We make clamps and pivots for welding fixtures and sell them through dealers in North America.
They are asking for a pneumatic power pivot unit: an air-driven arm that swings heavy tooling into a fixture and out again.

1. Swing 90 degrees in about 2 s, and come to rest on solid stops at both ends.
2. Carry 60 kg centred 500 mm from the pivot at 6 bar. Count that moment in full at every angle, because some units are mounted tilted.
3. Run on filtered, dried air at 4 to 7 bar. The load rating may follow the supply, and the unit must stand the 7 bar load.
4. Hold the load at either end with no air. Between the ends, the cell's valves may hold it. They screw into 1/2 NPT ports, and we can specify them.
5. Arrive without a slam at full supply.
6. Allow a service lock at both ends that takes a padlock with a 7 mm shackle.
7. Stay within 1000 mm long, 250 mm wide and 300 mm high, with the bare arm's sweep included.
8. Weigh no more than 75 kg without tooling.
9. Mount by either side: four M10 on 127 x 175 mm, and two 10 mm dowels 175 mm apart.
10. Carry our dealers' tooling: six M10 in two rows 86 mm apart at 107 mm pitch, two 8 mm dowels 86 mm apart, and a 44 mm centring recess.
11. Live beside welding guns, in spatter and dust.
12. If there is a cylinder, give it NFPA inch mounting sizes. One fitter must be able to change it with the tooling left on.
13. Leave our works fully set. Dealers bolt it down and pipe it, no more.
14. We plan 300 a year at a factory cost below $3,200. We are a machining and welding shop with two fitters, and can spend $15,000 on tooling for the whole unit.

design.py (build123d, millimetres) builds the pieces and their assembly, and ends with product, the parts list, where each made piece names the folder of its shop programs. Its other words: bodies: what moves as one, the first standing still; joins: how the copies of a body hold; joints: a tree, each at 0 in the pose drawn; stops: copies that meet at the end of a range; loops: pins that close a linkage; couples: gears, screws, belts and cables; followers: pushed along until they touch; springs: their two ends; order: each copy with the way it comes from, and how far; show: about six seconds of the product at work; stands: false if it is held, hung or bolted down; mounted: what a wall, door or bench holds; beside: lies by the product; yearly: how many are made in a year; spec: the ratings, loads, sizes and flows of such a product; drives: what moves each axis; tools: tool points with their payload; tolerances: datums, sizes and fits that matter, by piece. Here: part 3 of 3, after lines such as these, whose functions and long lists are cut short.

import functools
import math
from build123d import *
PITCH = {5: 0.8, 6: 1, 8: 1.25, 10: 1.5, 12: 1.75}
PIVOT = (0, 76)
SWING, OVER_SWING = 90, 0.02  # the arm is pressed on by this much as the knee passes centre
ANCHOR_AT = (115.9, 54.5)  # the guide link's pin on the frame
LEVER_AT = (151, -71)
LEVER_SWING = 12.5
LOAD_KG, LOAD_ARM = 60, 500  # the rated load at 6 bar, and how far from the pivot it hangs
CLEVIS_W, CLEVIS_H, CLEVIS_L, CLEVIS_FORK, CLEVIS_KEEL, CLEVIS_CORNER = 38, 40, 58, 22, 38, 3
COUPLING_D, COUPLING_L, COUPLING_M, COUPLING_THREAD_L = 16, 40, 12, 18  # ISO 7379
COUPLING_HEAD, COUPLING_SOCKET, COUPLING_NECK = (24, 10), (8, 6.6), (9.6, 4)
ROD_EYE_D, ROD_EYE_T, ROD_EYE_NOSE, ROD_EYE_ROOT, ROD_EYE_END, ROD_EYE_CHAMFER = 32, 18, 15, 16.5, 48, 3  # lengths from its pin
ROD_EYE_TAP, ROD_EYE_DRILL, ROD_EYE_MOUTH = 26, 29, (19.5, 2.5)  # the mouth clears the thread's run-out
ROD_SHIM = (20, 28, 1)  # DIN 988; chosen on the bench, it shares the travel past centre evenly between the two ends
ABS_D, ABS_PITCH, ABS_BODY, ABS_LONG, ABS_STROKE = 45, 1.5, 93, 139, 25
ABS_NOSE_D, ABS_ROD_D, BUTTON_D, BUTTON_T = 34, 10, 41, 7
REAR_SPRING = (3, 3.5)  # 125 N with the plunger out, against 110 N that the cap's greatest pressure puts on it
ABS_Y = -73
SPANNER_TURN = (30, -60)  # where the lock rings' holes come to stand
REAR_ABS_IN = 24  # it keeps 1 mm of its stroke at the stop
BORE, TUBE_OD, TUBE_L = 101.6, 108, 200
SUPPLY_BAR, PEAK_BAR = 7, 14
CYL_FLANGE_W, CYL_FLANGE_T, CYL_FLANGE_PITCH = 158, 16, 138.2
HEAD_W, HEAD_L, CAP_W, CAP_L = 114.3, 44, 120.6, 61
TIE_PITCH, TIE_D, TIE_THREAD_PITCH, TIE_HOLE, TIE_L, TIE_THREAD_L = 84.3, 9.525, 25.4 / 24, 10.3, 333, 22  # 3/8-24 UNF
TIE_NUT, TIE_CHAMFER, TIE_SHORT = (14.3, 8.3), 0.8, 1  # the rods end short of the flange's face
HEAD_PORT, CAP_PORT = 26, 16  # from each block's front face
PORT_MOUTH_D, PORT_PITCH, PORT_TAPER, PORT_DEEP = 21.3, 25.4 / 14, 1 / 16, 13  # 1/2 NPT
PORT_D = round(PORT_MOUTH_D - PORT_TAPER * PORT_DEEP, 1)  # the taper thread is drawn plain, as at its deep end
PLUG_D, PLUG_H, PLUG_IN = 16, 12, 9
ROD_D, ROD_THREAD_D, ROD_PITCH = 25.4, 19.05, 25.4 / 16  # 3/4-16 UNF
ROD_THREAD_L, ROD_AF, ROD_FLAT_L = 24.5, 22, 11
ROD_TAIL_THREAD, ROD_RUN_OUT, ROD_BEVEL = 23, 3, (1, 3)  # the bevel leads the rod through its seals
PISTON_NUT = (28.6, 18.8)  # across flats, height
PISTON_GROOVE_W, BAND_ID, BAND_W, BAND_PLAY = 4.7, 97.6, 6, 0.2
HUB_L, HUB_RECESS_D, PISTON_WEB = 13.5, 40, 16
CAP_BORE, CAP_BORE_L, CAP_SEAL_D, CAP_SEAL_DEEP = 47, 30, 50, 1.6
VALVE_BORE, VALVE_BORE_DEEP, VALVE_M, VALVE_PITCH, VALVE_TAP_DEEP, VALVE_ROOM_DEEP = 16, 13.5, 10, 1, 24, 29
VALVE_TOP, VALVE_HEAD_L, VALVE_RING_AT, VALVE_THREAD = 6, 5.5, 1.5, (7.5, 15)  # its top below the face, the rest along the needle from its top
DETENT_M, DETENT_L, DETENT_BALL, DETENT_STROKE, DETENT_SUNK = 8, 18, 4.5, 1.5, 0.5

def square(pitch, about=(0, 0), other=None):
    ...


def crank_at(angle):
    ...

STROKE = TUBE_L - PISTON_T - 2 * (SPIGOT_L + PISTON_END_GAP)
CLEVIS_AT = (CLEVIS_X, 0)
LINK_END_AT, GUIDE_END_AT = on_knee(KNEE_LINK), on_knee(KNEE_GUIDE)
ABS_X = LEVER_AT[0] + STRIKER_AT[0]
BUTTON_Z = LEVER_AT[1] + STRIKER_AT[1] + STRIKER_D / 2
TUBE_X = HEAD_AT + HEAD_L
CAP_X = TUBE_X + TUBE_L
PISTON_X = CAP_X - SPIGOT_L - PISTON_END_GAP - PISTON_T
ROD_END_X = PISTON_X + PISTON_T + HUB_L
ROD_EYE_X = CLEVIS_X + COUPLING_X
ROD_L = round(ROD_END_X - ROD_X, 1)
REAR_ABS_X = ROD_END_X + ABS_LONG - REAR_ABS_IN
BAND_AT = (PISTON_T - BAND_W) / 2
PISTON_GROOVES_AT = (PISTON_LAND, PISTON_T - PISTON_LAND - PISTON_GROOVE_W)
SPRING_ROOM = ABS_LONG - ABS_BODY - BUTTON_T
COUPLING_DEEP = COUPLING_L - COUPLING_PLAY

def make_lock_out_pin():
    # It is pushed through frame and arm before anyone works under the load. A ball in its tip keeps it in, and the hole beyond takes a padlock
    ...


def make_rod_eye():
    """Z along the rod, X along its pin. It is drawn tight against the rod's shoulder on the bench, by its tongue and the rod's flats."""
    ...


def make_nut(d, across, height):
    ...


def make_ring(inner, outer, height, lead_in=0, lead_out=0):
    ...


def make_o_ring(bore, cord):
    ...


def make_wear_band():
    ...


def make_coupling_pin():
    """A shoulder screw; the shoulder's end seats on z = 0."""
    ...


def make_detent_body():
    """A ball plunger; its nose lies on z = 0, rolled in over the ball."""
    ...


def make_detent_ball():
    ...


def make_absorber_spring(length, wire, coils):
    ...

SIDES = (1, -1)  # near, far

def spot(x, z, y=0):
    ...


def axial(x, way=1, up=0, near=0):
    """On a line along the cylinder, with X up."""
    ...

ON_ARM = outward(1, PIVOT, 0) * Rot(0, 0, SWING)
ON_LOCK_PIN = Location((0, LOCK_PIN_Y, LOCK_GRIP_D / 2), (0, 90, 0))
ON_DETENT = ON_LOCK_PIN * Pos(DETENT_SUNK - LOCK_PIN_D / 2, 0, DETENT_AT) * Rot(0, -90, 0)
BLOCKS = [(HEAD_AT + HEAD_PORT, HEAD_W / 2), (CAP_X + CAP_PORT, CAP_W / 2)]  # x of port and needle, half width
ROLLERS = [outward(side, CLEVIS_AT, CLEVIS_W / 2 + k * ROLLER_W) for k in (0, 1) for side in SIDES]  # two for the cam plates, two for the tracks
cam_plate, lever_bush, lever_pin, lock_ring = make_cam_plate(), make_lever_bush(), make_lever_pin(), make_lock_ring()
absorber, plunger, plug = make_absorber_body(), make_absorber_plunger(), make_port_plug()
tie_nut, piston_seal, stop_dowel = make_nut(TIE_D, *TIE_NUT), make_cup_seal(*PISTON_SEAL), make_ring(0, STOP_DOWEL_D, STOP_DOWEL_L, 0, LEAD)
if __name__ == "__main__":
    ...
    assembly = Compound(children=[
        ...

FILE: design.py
        axial(PISTON_X + PISTON_GROOVES_AT[1]) * piston_seal,  # Piston seal-2
        axial(PISTON_X + BAND_AT + BAND_PLAY / 2) * make_wear_band(),  # Wear band-1
        axial(PISTON_X + PISTON_WEB) * make_nut(ROD_THREAD_D, *PISTON_NUT),  # Piston nut-1
        axial(ROD_EYE_X + ROD_EYE_END) * make_ring(*ROD_SHIM),  # Rod shim-1
        axial(ROD_EYE_X) * make_rod_eye(),  # Rod eye-1
        Location(spot(ROD_EYE_X, CLEVIS_H / 2 - COUPLING_DEEP)) * make_coupling_pin(),  # Coupling pin-1
        axial(REAR_ABS_X) * absorber,  # Rear absorber body-1
        axial(ROD_END_X) * plunger,  # Rear absorber plunger-1
        axial(ROD_END_X + BUTTON_T) * make_absorber_spring(SPRING_ROOM - REAR_ABS_IN, *REAR_SPRING),  # Rear absorber spring-1
        axial(CAP_X + CAP_L - CAP_SEAL_DEEP / 2) * make_o_ring(ABS_D, 2),  # Absorber O-ring-1
        axial(CAP_X + CAP_L) * Rot(0, 0, SPANNER_TURN[1]) * lock_ring,  # Lock ring-2
        ON_LOCK_PIN * make_lock_out_pin(),  # Lock-out pin-1
        ON_DETENT * make_detent_body(),  # Detent body-1
        ON_DETENT * make_detent_ball(),  # Detent ball-1
    ])


# ================================================================ product
FRAME_BLACK, TOOL_BLACK, CYLINDER_BLACK = "#4b4140 blackened steel", "#414044 blackened steel", "#1b1a20 paint"
PIVOT_AXIS = [0, -1, 0]


def copies(name, count, first=1):
    return [f"{name}-{k}" for k in range(first, first + count)]


def made(name, material, finish, **more):
    return {name: {"folder": name.lower().replace(" ", "_").replace("-", "_"), "material": material, "finish": finish, **more}}


def bought(name, what, material, finish, grams, **more):
    return {name: {"bought": what, "material": material, "finish": finish, "grams": grams, **more}}


def screw(name, what, finish="blackened steel"):
    return {name: {"bought": what, "finish": finish}}


def thread(male, d, pitch, start, end):
    return {"male": male, "d": d, "pitch": pitch, "from": list(start), "to": list(end)}


def along_z(male, d, pitch, z0, z1, at=(0, 0)):
    return thread(male, d, pitch, (*at, z0), (*at, z1))


def absorber_pieces(which, version):
    unit = "industrial shock absorber M45x1.5, 25 mm stroke, 340 J, self-compensating, " + version
    return {**bought(f"{which} absorber body", unit, "steel", "#3a3a44 blackened steel", 990, threads=[along_z(True, ABS_D, ABS_PITCH, -ABS_BODY, 0)]),
            **bought(f"{which} absorber plunger", unit, "hardened steel", "#77777c steel", 125),
            **bought(f"{which} absorber spring", unit, "spring steel", "zinc steel", 20)}


def valve_thread(half, z):
    return thread(False, VALVE_M, VALVE_PITCH, (0, half - VALVE_BORE_DEEP, z), (0, half - VALVE_TAP_DEEP, z))


def put(names, way, travel):
    return {"put": [names] if isinstance(names, str) else names, "from": list(way), "travel": travel}


def from_sides(name, travel, count=1, first=1):
    """Two steps: the near side's copies, then the far side's."""
    return [put(copies(name, count, first + k * count), (0, -side, 0), travel) for k, side in enumerate(SIDES)]


def bearing(rings, k, side, travel):
    return put([f"{ring}-{k}" for ring in rings], (0, -side, 0), travel)


NOSEWARD, REARWARD, UP, DOWN, NEAR, FAR = (-1, 0, 0), (1, 0, 0), (0, 0, 1), (0, 0, -1), (0, -1, 0), (0, 1, 0)
ROLLER = "track roller NAST15ZZ, 15 x 35 x 16, shielded needle bearing"
PIVOT_BEARING = "sealed drawn cup needle bearing HK4020-2RS, 40 x 47 x 20"
DETENT = "ball plunger M8 x 18, socket, steel, 15 to 30 N"

# Supply: filtered, dried air, 4 to 7 bar. The rated load moment goes with it: 196 N m at 4 bar, 245 at 5, 294 at 6, 343 at 7.
# The cap's port swings the arm up to the nose stops, the head's port swings it down. The unit has no electrics and no cables.
# At each end the knee presses the arm onto its stops and goes on past centre until the piston lands, which is to hold the load with no air.
# With the arm down under part load this isn't met yet: the rear absorber's spring may push the knee back, until a detent is added.
# The anchor's shim sets that squeeze on the lower stops, the nose stops' shims that on the upper ones: unloaded, each lock snaps in at 1 to 1.5 bar.
# From the cell's 5/3 valve, each line has a meter-out throttle and, screwed straight into the 1/2 NPT port, a pilot-operated check valve with a hand vent,
# so a dump or a burst hose between the ends leaves the load where it is.
# These valves come in the box, set and locked, with a 2 bar regulator for the lowering line where the tilt allows it. The two port plugs are for shipping, and come out when the valves go in. The cell's guard keeps hands off the arm.
# All screws are set with medium threadlocker. The two in the pad's recess take the centring plug of the user's tooling.
# To change the cylinder: lower the arm, put in the lock-out pin, lock off the air, vent the lines, open both hand vents and back off the rear absorber. Take out the coupling pin,
# which then stands in the open between the cheeks, and undo the flange screws. Clevis, rollers, knee and links stay together in the tracks.
product = {
    "name": "Pneumatic power pivot unit",
    "yearly": 300,
    "pieces": {
        **made("Side plate near", "cast steel", FRAME_BLACK),
        **made("Side plate far", "cast steel", FRAME_BLACK),
        **made("Top plate", "mild steel S235", FRAME_BLACK),
        **made("Bottom tie", "mild steel S235", FRAME_BLACK),
        **made("End wall", "mild steel S235", FRAME_BLACK),
        **made("Cheek", "mild steel S235", FRAME_BLACK),
        **made("Mount plate", "mild steel S235", FRAME_BLACK),
        **made("Absorber bracket", "mild steel S235", FRAME_BLACK),
        **made("Track", "steel C45", TOOL_BLACK),
        **made("Nose stop", "alloy steel 42CrMo4", TOOL_BLACK),
        **made("Stop shim", "stainless steel 304", "stainless steel"),
        **made("Lower stop near", "alloy steel 42CrMo4", TOOL_BLACK),
        **made("Lower stop far", "alloy steel 42CrMo4", TOOL_BLACK),
        **made("Data plate", "aluminium 5052-H32", "#d6d2cb anodised aluminium"),
        **made("Keeper plate", "mild steel S235", FRAME_BLACK),
        **made("Lever pin", "hardened shaft steel", "bright steel"),
        **made("Arm", "ductile iron", "#f07d24 paint"),
        **made("Arm sleeve", "case-hardening steel 16MnCr5", "bright steel"),
        **made("Pivot shaft", "case-hardening steel 16MnCr5", "bright steel"),
        **made("Thrust washer", "phosphor bronze", "bronze"),
        **made("Shaft retainer", "free-cutting steel 11SMnPb30", "zinc steel"),
        **made("Stop pin", "case-hardening steel 16MnCr5", TOOL_BLACK),
        **made("Link", "steel C45", TOOL_BLACK),
        **made("Knee", "steel C45", TOOL_BLACK),
        **made("Guide link", "steel C45", TOOL_BLACK),
        **made("Anchor", "steel C45", FRAME_BLACK),
        **made("Anchor shim", "stainless steel 304", "stainless steel"),
        **made("Link pin", "case-hardening steel 16MnCr5", "bright steel"),
        **made("Clevis", "steel C45", TOOL_BLACK),
        **made("Rod eye", "steel C45", TOOL_BLACK, threads=[along_z(False, ROD_THREAD_D, ROD_PITCH, ROD_EYE_END - ROD_EYE_MOUTH[1], ROD_EYE_END - ROD_EYE_TAP)]),
        **made("Clevis pin", "case-hardening steel 16MnCr5", "bright steel"),
        **made("Lever", "ductile iron", "#dd922e paint"),
        **made("Cam plate", "alloy steel 42CrMo4", TOOL_BLACK),
        **made("Lever bush", "phosphor bronze", "bronze"),
        **made("Striker", "case-hardening steel 16MnCr5", TOOL_BLACK),
        **made("Absorber nut", "mild steel S235", TOOL_BLACK),
        **made("Lock ring", "free-cutting steel 11SMnPb30", TOOL_BLACK),
        **made("Cylinder flange", "mild steel S235", CYLINDER_BLACK, threads=[along_z(False, TIE_D, TIE_THREAD_PITCH, CYL_FLANGE_T, 0, at) for at in square(TIE_PITCH)]),
        **made("Head", "mild steel S235", CYLINDER_BLACK, threads=[valve_thread(HEAD_W / 2, HEAD_PORT - HEAD_L)]),
        **made("Cap", "mild steel S235", CYLINDER_BLACK, threads=[valve_thread(CAP_W / 2, CAP_PORT)]),
        **made("Tube", "structural steel S355", CYLINDER_BLACK, inside="chrome"),
        **made("Tie rod", "alloy steel 42CrMo4", CYLINDER_BLACK, threads=[along_z(True, TIE_D, TIE_THREAD_PITCH, 0, TIE_THREAD_L), along_z(True, TIE_D, TIE_THREAD_PITCH, TIE_L, TIE_L - TIE_THREAD_L)]),
        **made("Rod bushing", "phosphor bronze", "bronze"),
        **made("Cushion needle", "stainless steel 303", "#3c3c48 steel", threads=[along_z(True, VALVE_M, VALVE_PITCH, -VALVE_THREAD[1], -VALVE_THREAD[0])]),
        **made("Rod", "alloy steel 42CrMo4", "chrome", threads=[along_z(True, ROD_THREAD_D, ROD_PITCH, 0, ROD_THREAD_L - ROD_RUN_OUT), along_z(True, ROD_THREAD_D, ROD_PITCH, ROD_L, ROD_L - ROD_TAIL_THREAD)]),
        **made("Cushion sleeve", "free-cutting steel 11SMnPb30", "nickel"),
        **made("Piston", "ductile iron", "nickel"),
        **made("Lock-out pin", "alloy steel 42CrMo4", "zinc steel"),
        **screw("Track screw", "ISO10642 M6x20"),
        **screw("Lug screw", "ISO10642 M6x30"),
        **screw("Stop screw", "ISO4762 M6x30"),
        **screw("Stop button screw", "ISO7380 M8x30"),
        **screw("Data plate screw", "ISO7380 M6x8", "#77747c steel"),
        **screw("Keeper screw", "ISO7380 M6x16"),
        **screw("Pin screw", "ISO7380 M8x16"),
        **screw("Shaft set screw", "ISO4026 M10x30"),
        **screw("Pin set screw", "ISO4026 M8x20"),
        **screw("Retainer screw", "ISO10642 M10x25"),
        **screw("Anchor screw", "ISO10642 M10x25"),
        **screw("Recess screw", "ISO4762 M6x10"),
        **screw("Cam screw", "ISO4762 M8x20"),
        **screw("Absorber nut screw", "ISO4762 M5x25"),
        **screw("Flange screw", "ISO4762 M10x30", "#6a6668 steel"),
        **bought("Lever dowel", "hardened dowel pin 12 m6 x 60, steel, ISO 8734", "hardened steel, 60 HRC", "bright steel", 53),
        **bought("Anchor dowel", "hardened dowel pin 10 m6 x 30, steel, ISO 8734", "hardened steel, 60 HRC", "bright steel", 18.5),
        **bought("Stop dowel", "hardened dowel pin 8 m6 x 20, steel, ISO 8734", "hardened steel, 60 HRC", "bright steel", 8),
        **bought("Tie rod nut", "hexagon nut 3/8-24 UNF, grade 8", "steel", CYLINDER_BLACK, 7, threads=[along_z(False, TIE_D, TIE_THREAD_PITCH, 0, TIE_NUT[1])]),
        **bought("Piston nut", "all-metal lock nut 3/4-16 UNF, grade C", "steel", "zinc steel", 58, threads=[along_z(False, ROD_THREAD_D, ROD_PITCH, 0, PISTON_NUT[1])]),
        **bought("Rod shim", "shim ring 20 x 28 x 1, steel, DIN 988", "steel", "bright steel", 2.4),
        **bought("Coupling pin", "shoulder screw 16 x 40, M12, ISO 7379, 12.9", "alloy steel 12.9", "blackened steel", 108,
                 threads=[along_z(True, COUPLING_M, PITCH[COUPLING_M], -COUPLING_NECK[1], -COUPLING_THREAD_L)]),
        **bought("Needle circlip", "bore circlip DIN 472 17 x 1, groove 17.8 x 1.1", "spring steel", "blackened spring steel", 0.7, flexible=True),
        **bought("Detent body", DETENT, "mild steel", "blackened steel", 5.4, threads=[along_z(True, DETENT_M, PITCH[DETENT_M], -DETENT_L, 0)]),
        **bought("Detent ball", DETENT, "hardened steel", "bright steel", 0.4),
        **bought("Weld bead", "MAG welding wire G3Si1, ISO 14341, laid as a fillet", "mild steel S235", "#6b7078 steel", 26),
        **bought("Circlip", "shaft circlip DIN 471 15 x 1, groove 14.3 x 1.1", "spring steel", "blackened spring steel", 0.7, flexible=True),
        **bought("Pivot bearing cup", PIVOT_BEARING, "case-hardened sheet steel", "bright steel", 28),
        **bought("Pivot bearing needles", PIVOT_BEARING, "bearing steel 100Cr6", "bright steel", 23),
        **bought("Link bush", "wrapped composite bush 15 x 17 x 15", "mild steel strip with sintered bronze and PTFE lining", "tin-plated steel", 5.7),
        **bought("Roller hub", ROLLER, "bearing steel 100Cr6", "bright steel", 29),
        **bought("Roller tyre", ROLLER, "bearing steel 100Cr6", "bright steel", 66),
        **absorber_pieces("Side", "return spring of wire 2.2, free length 70"),
        **absorber_pieces("Rear", "with a double rod seal for a pressure chamber of 16 bar, return spring of wire 3, free length 68"),
        **bought("Piston seal", "pneumatic piston seal 101.6 x 91.6 x 4.5, NBR u-cup, 16 bar", "rubber NBR", "black rubber", 7),
        **bought("Rod seal", "pneumatic rod seal 25.4 x 33.4 x 5, NBR u-cup, 16 bar", "rubber NBR", "black rubber", 2),
        **bought("Rod wiper", "rod wiper seal 25.4 x 31.4 x 6, NBR", "rubber NBR", "black rubber", 1.4),
        **bought("Head cushion seal", "floating cushion seal 38 x 46 x 3.6, NBR", "rubber NBR", "black rubber", 2),
        **bought("Cap cushion seal", "floating cushion seal 47 x 55 x 3.6, NBR", "rubber NBR", "black rubber", 2.4),
        **bought("Wear band", "split guide ring 101.6 x 2 x 6, filled PTFE", "PTFE", "#5a4a3a plastic", 8, flexible=True),
        **screw("Tube O-ring", "ORING 99x1.5", "black rubber"),
        **screw("Bushing O-ring", "ORING 41.5x1.5", "black rubber"),
        **screw("Needle O-ring", "ORING 13.5x1.5", "black rubber"),
        **screw("Piston O-ring", "ORING 19x1.5", "black rubber"),
        **screw("Absorber O-ring", "ORING 45x2", "black rubber"),
        **bought("Port plug", "threaded shipping plug 1/2 NPT", "HDPE", "#e23b4e plastic", 4, threads=[along_z(True, PORT_D, PORT_PITCH, -PLUG_IN, 0)]),
    },
    "bodies": {  # needles go with the shaft that they roll on, and the absorbers' springs with their plungers
        "frame": ["Side plate near-1"],
        "arm": ["Arm-1", "Pivot shaft-1", "Shaft set screw-1", "Stop pin-1", "Pin set screw-1", "Link pin-1", *copies("Circlip", 2),
                *(c for name in ("Arm sleeve", "Thrust washer", "Shaft retainer", "Retainer screw", "Recess screw", "Pivot bearing needles") for c in copies(name, 2))],
        "link": ["Link-1", "Link bush-1", "Link pin-2", *copies("Circlip", 2, 3)],
        "guide link": ["Guide link-1", "Link bush-2", "Link pin-3", *copies("Circlip", 2, 5)],
        "knee": ["Knee-1", *copies("Link bush", 3, 3)],
        "rod": ["Rod-1", "Piston-1", "Cushion sleeve-1", "Piston O-ring-1", "Wear band-1", *copies("Piston seal", 2), "Piston nut-1", "Rod shim-1", "Rod eye-1",
                "Coupling pin-1", "Clevis-1", "Clevis pin-1", *copies("Roller hub", 4), *copies("Circlip", 2, 9)],
        **{f"roller {k}": [f"Roller tyre-{k}"] for k in range(1, 5)},
        "lever": ["Lever-1", "Striker-1", "Lever dowel-1", *copies("Cam plate", 2), *copies("Lever bush", 2), *copies("Cam screw", 2)],
        "side plunger": ["Side absorber plunger-1", "Side absorber spring-1"],
        "rear plunger": ["Rear absorber plunger-1", "Rear absorber spring-1"],
    },
    "joins": [
        # MAG fillet welds, in a jig whose bar lies in both track grooves
        *[[piece, plate, "weld"] for piece in ("Top plate-1", "Bottom tie-1", "End wall-1") for plate in ("Side plate near-1", "Side plate far-1")],
        *[[cheek, piece, "weld"] for cheek in copies("Cheek", 2) for piece in ("End wall-1", "Mount plate-1")],
        ["Absorber bracket-1", "Cheek-1", "weld"], ["Absorber bracket-1", "Side plate near-1", "weld"],
        *[[bead, "End wall-1", "weld"] for bead in copies("Weld bead", 2)],
        ["Pivot bearing cup-1", "Side plate near-1", "press"], ["Pivot bearing cup-2", "Side plate far-1", "press"],
        ["Stop dowel-1", "Side plate near-1", "press"], ["Stop dowel-2", "Side plate far-1", "press"],
        ["Anchor dowel-1", "Top plate-1", "press"], ["Anchor dowel-1", "Anchor-1", "press"],
        *[[c, "Arm-1", "press"] for c in copies("Arm sleeve", 2)],
        ["Link bush-1", "Link-1", "press"], ["Link bush-2", "Guide link-1", "press"], *[[c, "Knee-1", "press"] for c in copies("Link bush", 3, 3)],
        *[[c, "Lever-1", "press"] for c in ("Striker-1", "Lever dowel-1", *copies("Lever bush", 2))],
        ["Detent body-1", "Lock-out pin-1", "glue"],  # threadlocker keeps its depth
        ["Rear absorber body-1", "Cap-1", "glue"],  # anaerobic sealant fills the thread, which would lead air under the O-ring
    ],
    "joints": [
        {"name": "pivot", "type": "hinge", "on": "frame", "moves": "arm", "at": spot(*PIVOT), "axis": PIVOT_AXIS, "range": [-SWING - OVER_SWING, OVER_SWING]},
        {"name": "link", "type": "hinge", "on": "arm", "moves": "link", "at": spot(*crank_at(SWING)), "axis": PIVOT_AXIS},
        {"name": "stroke", "type": "slide", "on": "frame", "moves": "rod", "at": spot(*CLEVIS_AT), "axis": NOSEWARD, "range": [0, STROKE]},
        {"name": "knee", "type": "hinge", "on": "rod", "moves": "knee", "at": spot(*CLEVIS_AT), "axis": PIVOT_AXIS},
        {"name": "guide link", "type": "hinge", "on": "frame", "moves": "guide link", "at": spot(*ANCHOR_AT), "axis": PIVOT_AXIS},
        *[{"name": f"roller {k}", "type": "hinge", "on": "rod", "moves": f"roller {k}", "at": list(place.position), "axis": PIVOT_AXIS} for k, place in enumerate(ROLLERS, 1)],
        {"name": "lever", "type": "hinge", "on": "frame", "moves": "lever", "at": spot(*LEVER_AT), "axis": PIVOT_AXIS, "range": [0, LEVER_SWING]},
        {"name": "side absorber", "type": "slide", "on": "frame", "moves": "side plunger", "at": spot(ABS_X, BUTTON_Z, ABS_Y), "axis": UP, "range": [0, ABS_STROKE]},
        {"name": "rear absorber", "type": "slide", "on": "frame", "moves": "rear plunger", "at": spot(ROD_END_X, 0), "axis": REARWARD, "range": [-REAR_ABS_IN, ABS_STROKE - REAR_ABS_IN]},
    ],
    "loops": [{"between": [body, "knee"], "at": spot(*at), "axis": PIVOT_AXIS} for body, at in (("link", LINK_END_AT), ("guide link", GUIDE_END_AT))],
    "stops": [
        {"joint": "pivot", "at": OVER_SWING, "between": ["Stop pin-1", "Lower stop near-1"]},
        {"joint": "pivot", "at": -SWING - OVER_SWING, "between": ["Stop pin-1", "Nose stop-1"]},
        {"joint": "stroke", "at": 0, "between": ["Piston-1", "Cap-1"]},
        {"joint": "stroke", "at": STROKE, "between": ["Piston-1", "Head-1"]},
    ],
    "couples": [{"follows": f"roller {k + 2}", "drive": "stroke", "between": [f"Roller tyre-{k + 2}", f"Track-{k}"], "friction": True} for k in (1, 2)],
    "followers": [
        {"joint": "lever", "between": ["Cam plate-1", "Roller tyre-1"], "toward": -1},
        {"joint": "side absorber", "between": ["Side absorber plunger-1", "Striker-1"], "toward": -1},
        {"joint": "rear absorber", "between": ["Rear absorber plunger-1", "Rod-1"], "toward": -1},
    ],
    "springs": [
        {"copy": "Side absorber spring-1", "from": ["side plunger", spot(ABS_X, BUTTON_Z + BUTTON_T, ABS_Y)], "to": ["frame", spot(ABS_X, BUTTON_Z + ABS_LONG - ABS_BODY, ABS_Y)]},
        {"copy": "Rear absorber spring-1", "from": ["rear plunger", spot(ROD_END_X + BUTTON_T, 0)], "to": ["frame", spot(REAR_ABS_X - ABS_BODY, 0)]},
    ],
    # The pull on the rod's side at 6 and 7 bar.
    "drives": [{"joint": "stroke", "by": ["Tube-1", "Piston-1"], "rated": 4560, "peak": 5320, "speed": 83}],
    "tools": [{"on": "Arm-1", "at": list((ON_ARM * Pos(-LOAD_ARM, 0)).position), "payload_kg": LOAD_KG}],  # the load's centre; the tooling is the user's
    "order": [
        put("Side plate far-1", UP, 50),
        put(["Top plate-1", "Bottom tie-1"], NEAR, 50),
        put("Side plate near-1", NEAR, 50),
        put("End wall-1", REARWARD, 50),
        put(copies("Weld bead", 2), REARWARD, 20),
        put(copies("Cheek", 2), REARWARD, 50),
        put("Mount plate-1", REARWARD, 50),
        put("Absorber bracket-1", NEAR, 80),
        *[bearing(("Pivot bearing cup", "Pivot bearing needles"), k, side, 60) for k, side in enumerate(SIDES, 1)],
        *[{"put": [f"Track-{k}"], "path": [[0, 6 * side, 0], [-360, 0, 0]]} for k, side in enumerate(SIDES, 1)],
        *from_sides("Track screw", 50, 4),
        put("Absorber nut-1", UP, 100),
        put(copies("Absorber nut screw", 4), DOWN, 80),
        {"group": "link", "steps": [put("Link-1", UP, 30), put("Link bush-1", NEAR, 30)]},
        {"group": "guide link", "steps": [put("Guide link-1", UP, 30), put("Link bush-2", NEAR, 30)]},
        {"group": "knee", "steps": [put("Knee-1", UP, 30), put(copies("Link bush", 3, 3), NEAR, 30)]},
        {"group": "arm", "steps": [
            put("Arm-1", UP, 30), *from_sides("Arm sleeve", 60), *from_sides("Thrust washer", 20),
            put("Stop pin-1", NEAR, 160), put("Pin set screw-1", DOWN, 60), put(copies("Recess screw", 2), NOSEWARD, 30),
            put("@link", REARWARD, 60), put("Link pin-1", NEAR, 80), *from_sides("Circlip", 40),
            put("@knee", REARWARD, 70), put("Link pin-2", NEAR, 50), *from_sides("Circlip", 20, first=3),
            put("@guide link", UP, 40), put("Link pin-3", NEAR, 50), *from_sides("Circlip", 20, first=5),
            put("Anchor-1", UP, 40), put("Link pin-4", NEAR, 60), *from_sides("Circlip", 20, first=7), put("Anchor shim-1", UP, 20),
            put("Clevis-1", REARWARD, 60), put("Clevis pin-1", NEAR, 110),
            *[bearing(("Roller hub", "Roller tyre"), k, side, 50) for k, side in enumerate(2 * SIDES, 1)], *from_sides("Circlip", 20, first=9)]},
        put("@arm", NOSEWARD, 420),
        put("Pivot shaft-1", NEAR, 220),
        *from_sides("Shaft retainer", 20), *from_sides("Retainer screw", 40),
        put("Shaft set screw-1", NOSEWARD, 120),
        put(copies("Anchor screw", 2), UP, 50),
        {"group": "lever", "steps": [
            put("Lever-1", UP, 30), put("Striker-1", FAR, 130), put("Lever dowel-1", NEAR, 70),
            *from_sides("Cam plate", 30), *from_sides("Lever bush", 40), *from_sides("Cam screw", 30)]},
        {"put": ["@lever"], "path": [[12, 0, 0], [0, 0, -150]]},
        put(copies("Lever pin", 2), NEAR, 190),
        *from_sides("Keeper plate", 40), *from_sides("Keeper screw", 50), *from_sides("Pin screw", 50, 2),
        *from_sides("Stop dowel", 50), put("Lower stop near-1", NEAR, 40), put("Lower stop far-1", FAR, 40),
        *from_sides("Stop shim", 40), *from_sides("Nose stop", 40), put(copies("Lug screw", 2), UP, 50), *from_sides("Stop screw", 50, 4), *from_sides("Stop button screw", 50),
        put(["Side absorber body-1", "Side absorber plunger-1", "Side absorber spring-1"], UP, 170),  # screwed in until its button touches the striker
        put("Lock ring-1", UP, 100),
        {"group": "bushing", "steps": [put("Rod bushing-1", UP, 30), put("Rod seal-1", REARWARD, 20), put("Rod wiper-1", NOSEWARD, 20), put("Bushing O-ring-1", NOSEWARD, 40)]},
        {"group": "piston", "steps": [
            put("Piston-1", UP, 30), put("Piston O-ring-1", NOSEWARD, 20), put("Wear band-1", NOSEWARD, 20), put("Piston seal-1", NOSEWARD, 20), put("Piston seal-2", REARWARD, 30)]},
        {"group": "rod", "steps": [put("Rod-1", UP, 30), put("Cushion sleeve-1", REARWARD, 70), put("@piston", REARWARD, 50), put("Piston nut-1", REARWARD, 30)]},
        *[{"group": f"needle {k}", "steps": [put(f"Cushion needle-{k}", UP, 30), put(f"Needle O-ring-{k}", FAR, 40)]} for k in (1, 2)],
        {"group": "cap", "steps": [put("Cap-1", UP, 30), put("Cap cushion seal-1", NOSEWARD, 20), put("Tube O-ring-2", NOSEWARD, 20), put("@needle 2", NEAR, 50), put("Needle circlip-2", NEAR, 20)]},
        {"group": "cylinder", "steps": [
            put("Head-1", UP, 30), put("Head cushion seal-1", REARWARD, 20), put("Tube O-ring-1", REARWARD, 20), put("@needle 1", NEAR, 50), put("Needle circlip-1", NEAR, 20),
            put("@bushing", NOSEWARD, 40), put("Cylinder flange-1", NOSEWARD, 40), put("@rod", REARWARD, 170), put("Tube-1", REARWARD, 230), put("@cap", REARWARD, 40),
            put(copies("Tie rod", 4), REARWARD, 340), put(copies("Tie rod nut", 4), REARWARD, 30), put("Rod shim-1", NOSEWARD, 40), put("Rod eye-1", NOSEWARD, 40)]},
        put("@cylinder", REARWARD, 100),  # the rod's eye slides into the clevis's jaw
        put(copies("Flange screw", 4), REARWARD, 40),
        put("Coupling pin-1", UP, 100),
        put(["Rear absorber body-1", "Rear absorber plunger-1", "Rear absorber spring-1"], REARWARD, 80),  # screwed in until it bottoms, and 1 mm back
        put("Absorber O-ring-1", REARWARD, 80),
        put("Lock ring-2", REARWARD, 80),
        put("Anchor dowel-1", UP, 50),  # once the locks are set; it is driven on through to change the shim
        *from_sides("Data plate", 40), *from_sides("Data plate screw", 40, 4),
        put(copies("Port plug", 2), UP, 30),
        put("Lock-out pin-1", UP, 50),
        put(["Detent body-1", "Detent ball-1"], UP, 30),
    ],
    "show": [{"move": {"stroke": STROKE}, "seconds": 2.5}, {"move": {"stroke": STROKE}, "seconds": 0.8}, {"move": {"stroke": 0}, "seconds": 2.5}],
    "tolerances": {"together": [["Top plate", "Anchor"]]},  # the dowel's hole is reamed through both, screwed together
    "stands": False,
    "mounted": ["Side plate near-1", "Side plate far-1"],
    "beside": ["Lock-out pin-1", "Detent body-1", "Detent ball-1"],
    "spec": {
        "size": [800, None, None],
        "mates": [["Head-1", "1/2 NPT"], ["Cap-1", "1/2 NPT"]],
        "grams": 68000,
        "work": [{"drive": "stroke", "by": "fluid", "out": "pivot", "travel": SWING, "newtons": 294000, "rated": 4860}],
        "loads": [{"joint": "pivot", "newton_metres": 343}, {"in": "Tube-1", "bar": PEAK_BAR}],
        "flows": [{"of": "air", "bar": SUPPLY_BAR, "in": spot(x, half - PORT_DEEP - 3), "out": spot(room, BORE / 3), "open": {"stroke": STROKE / 2}, "bore": 8}
                  for (x, half), room in zip(BLOCKS, (TUBE_X + 20, CAP_X - 20))],
    },
}
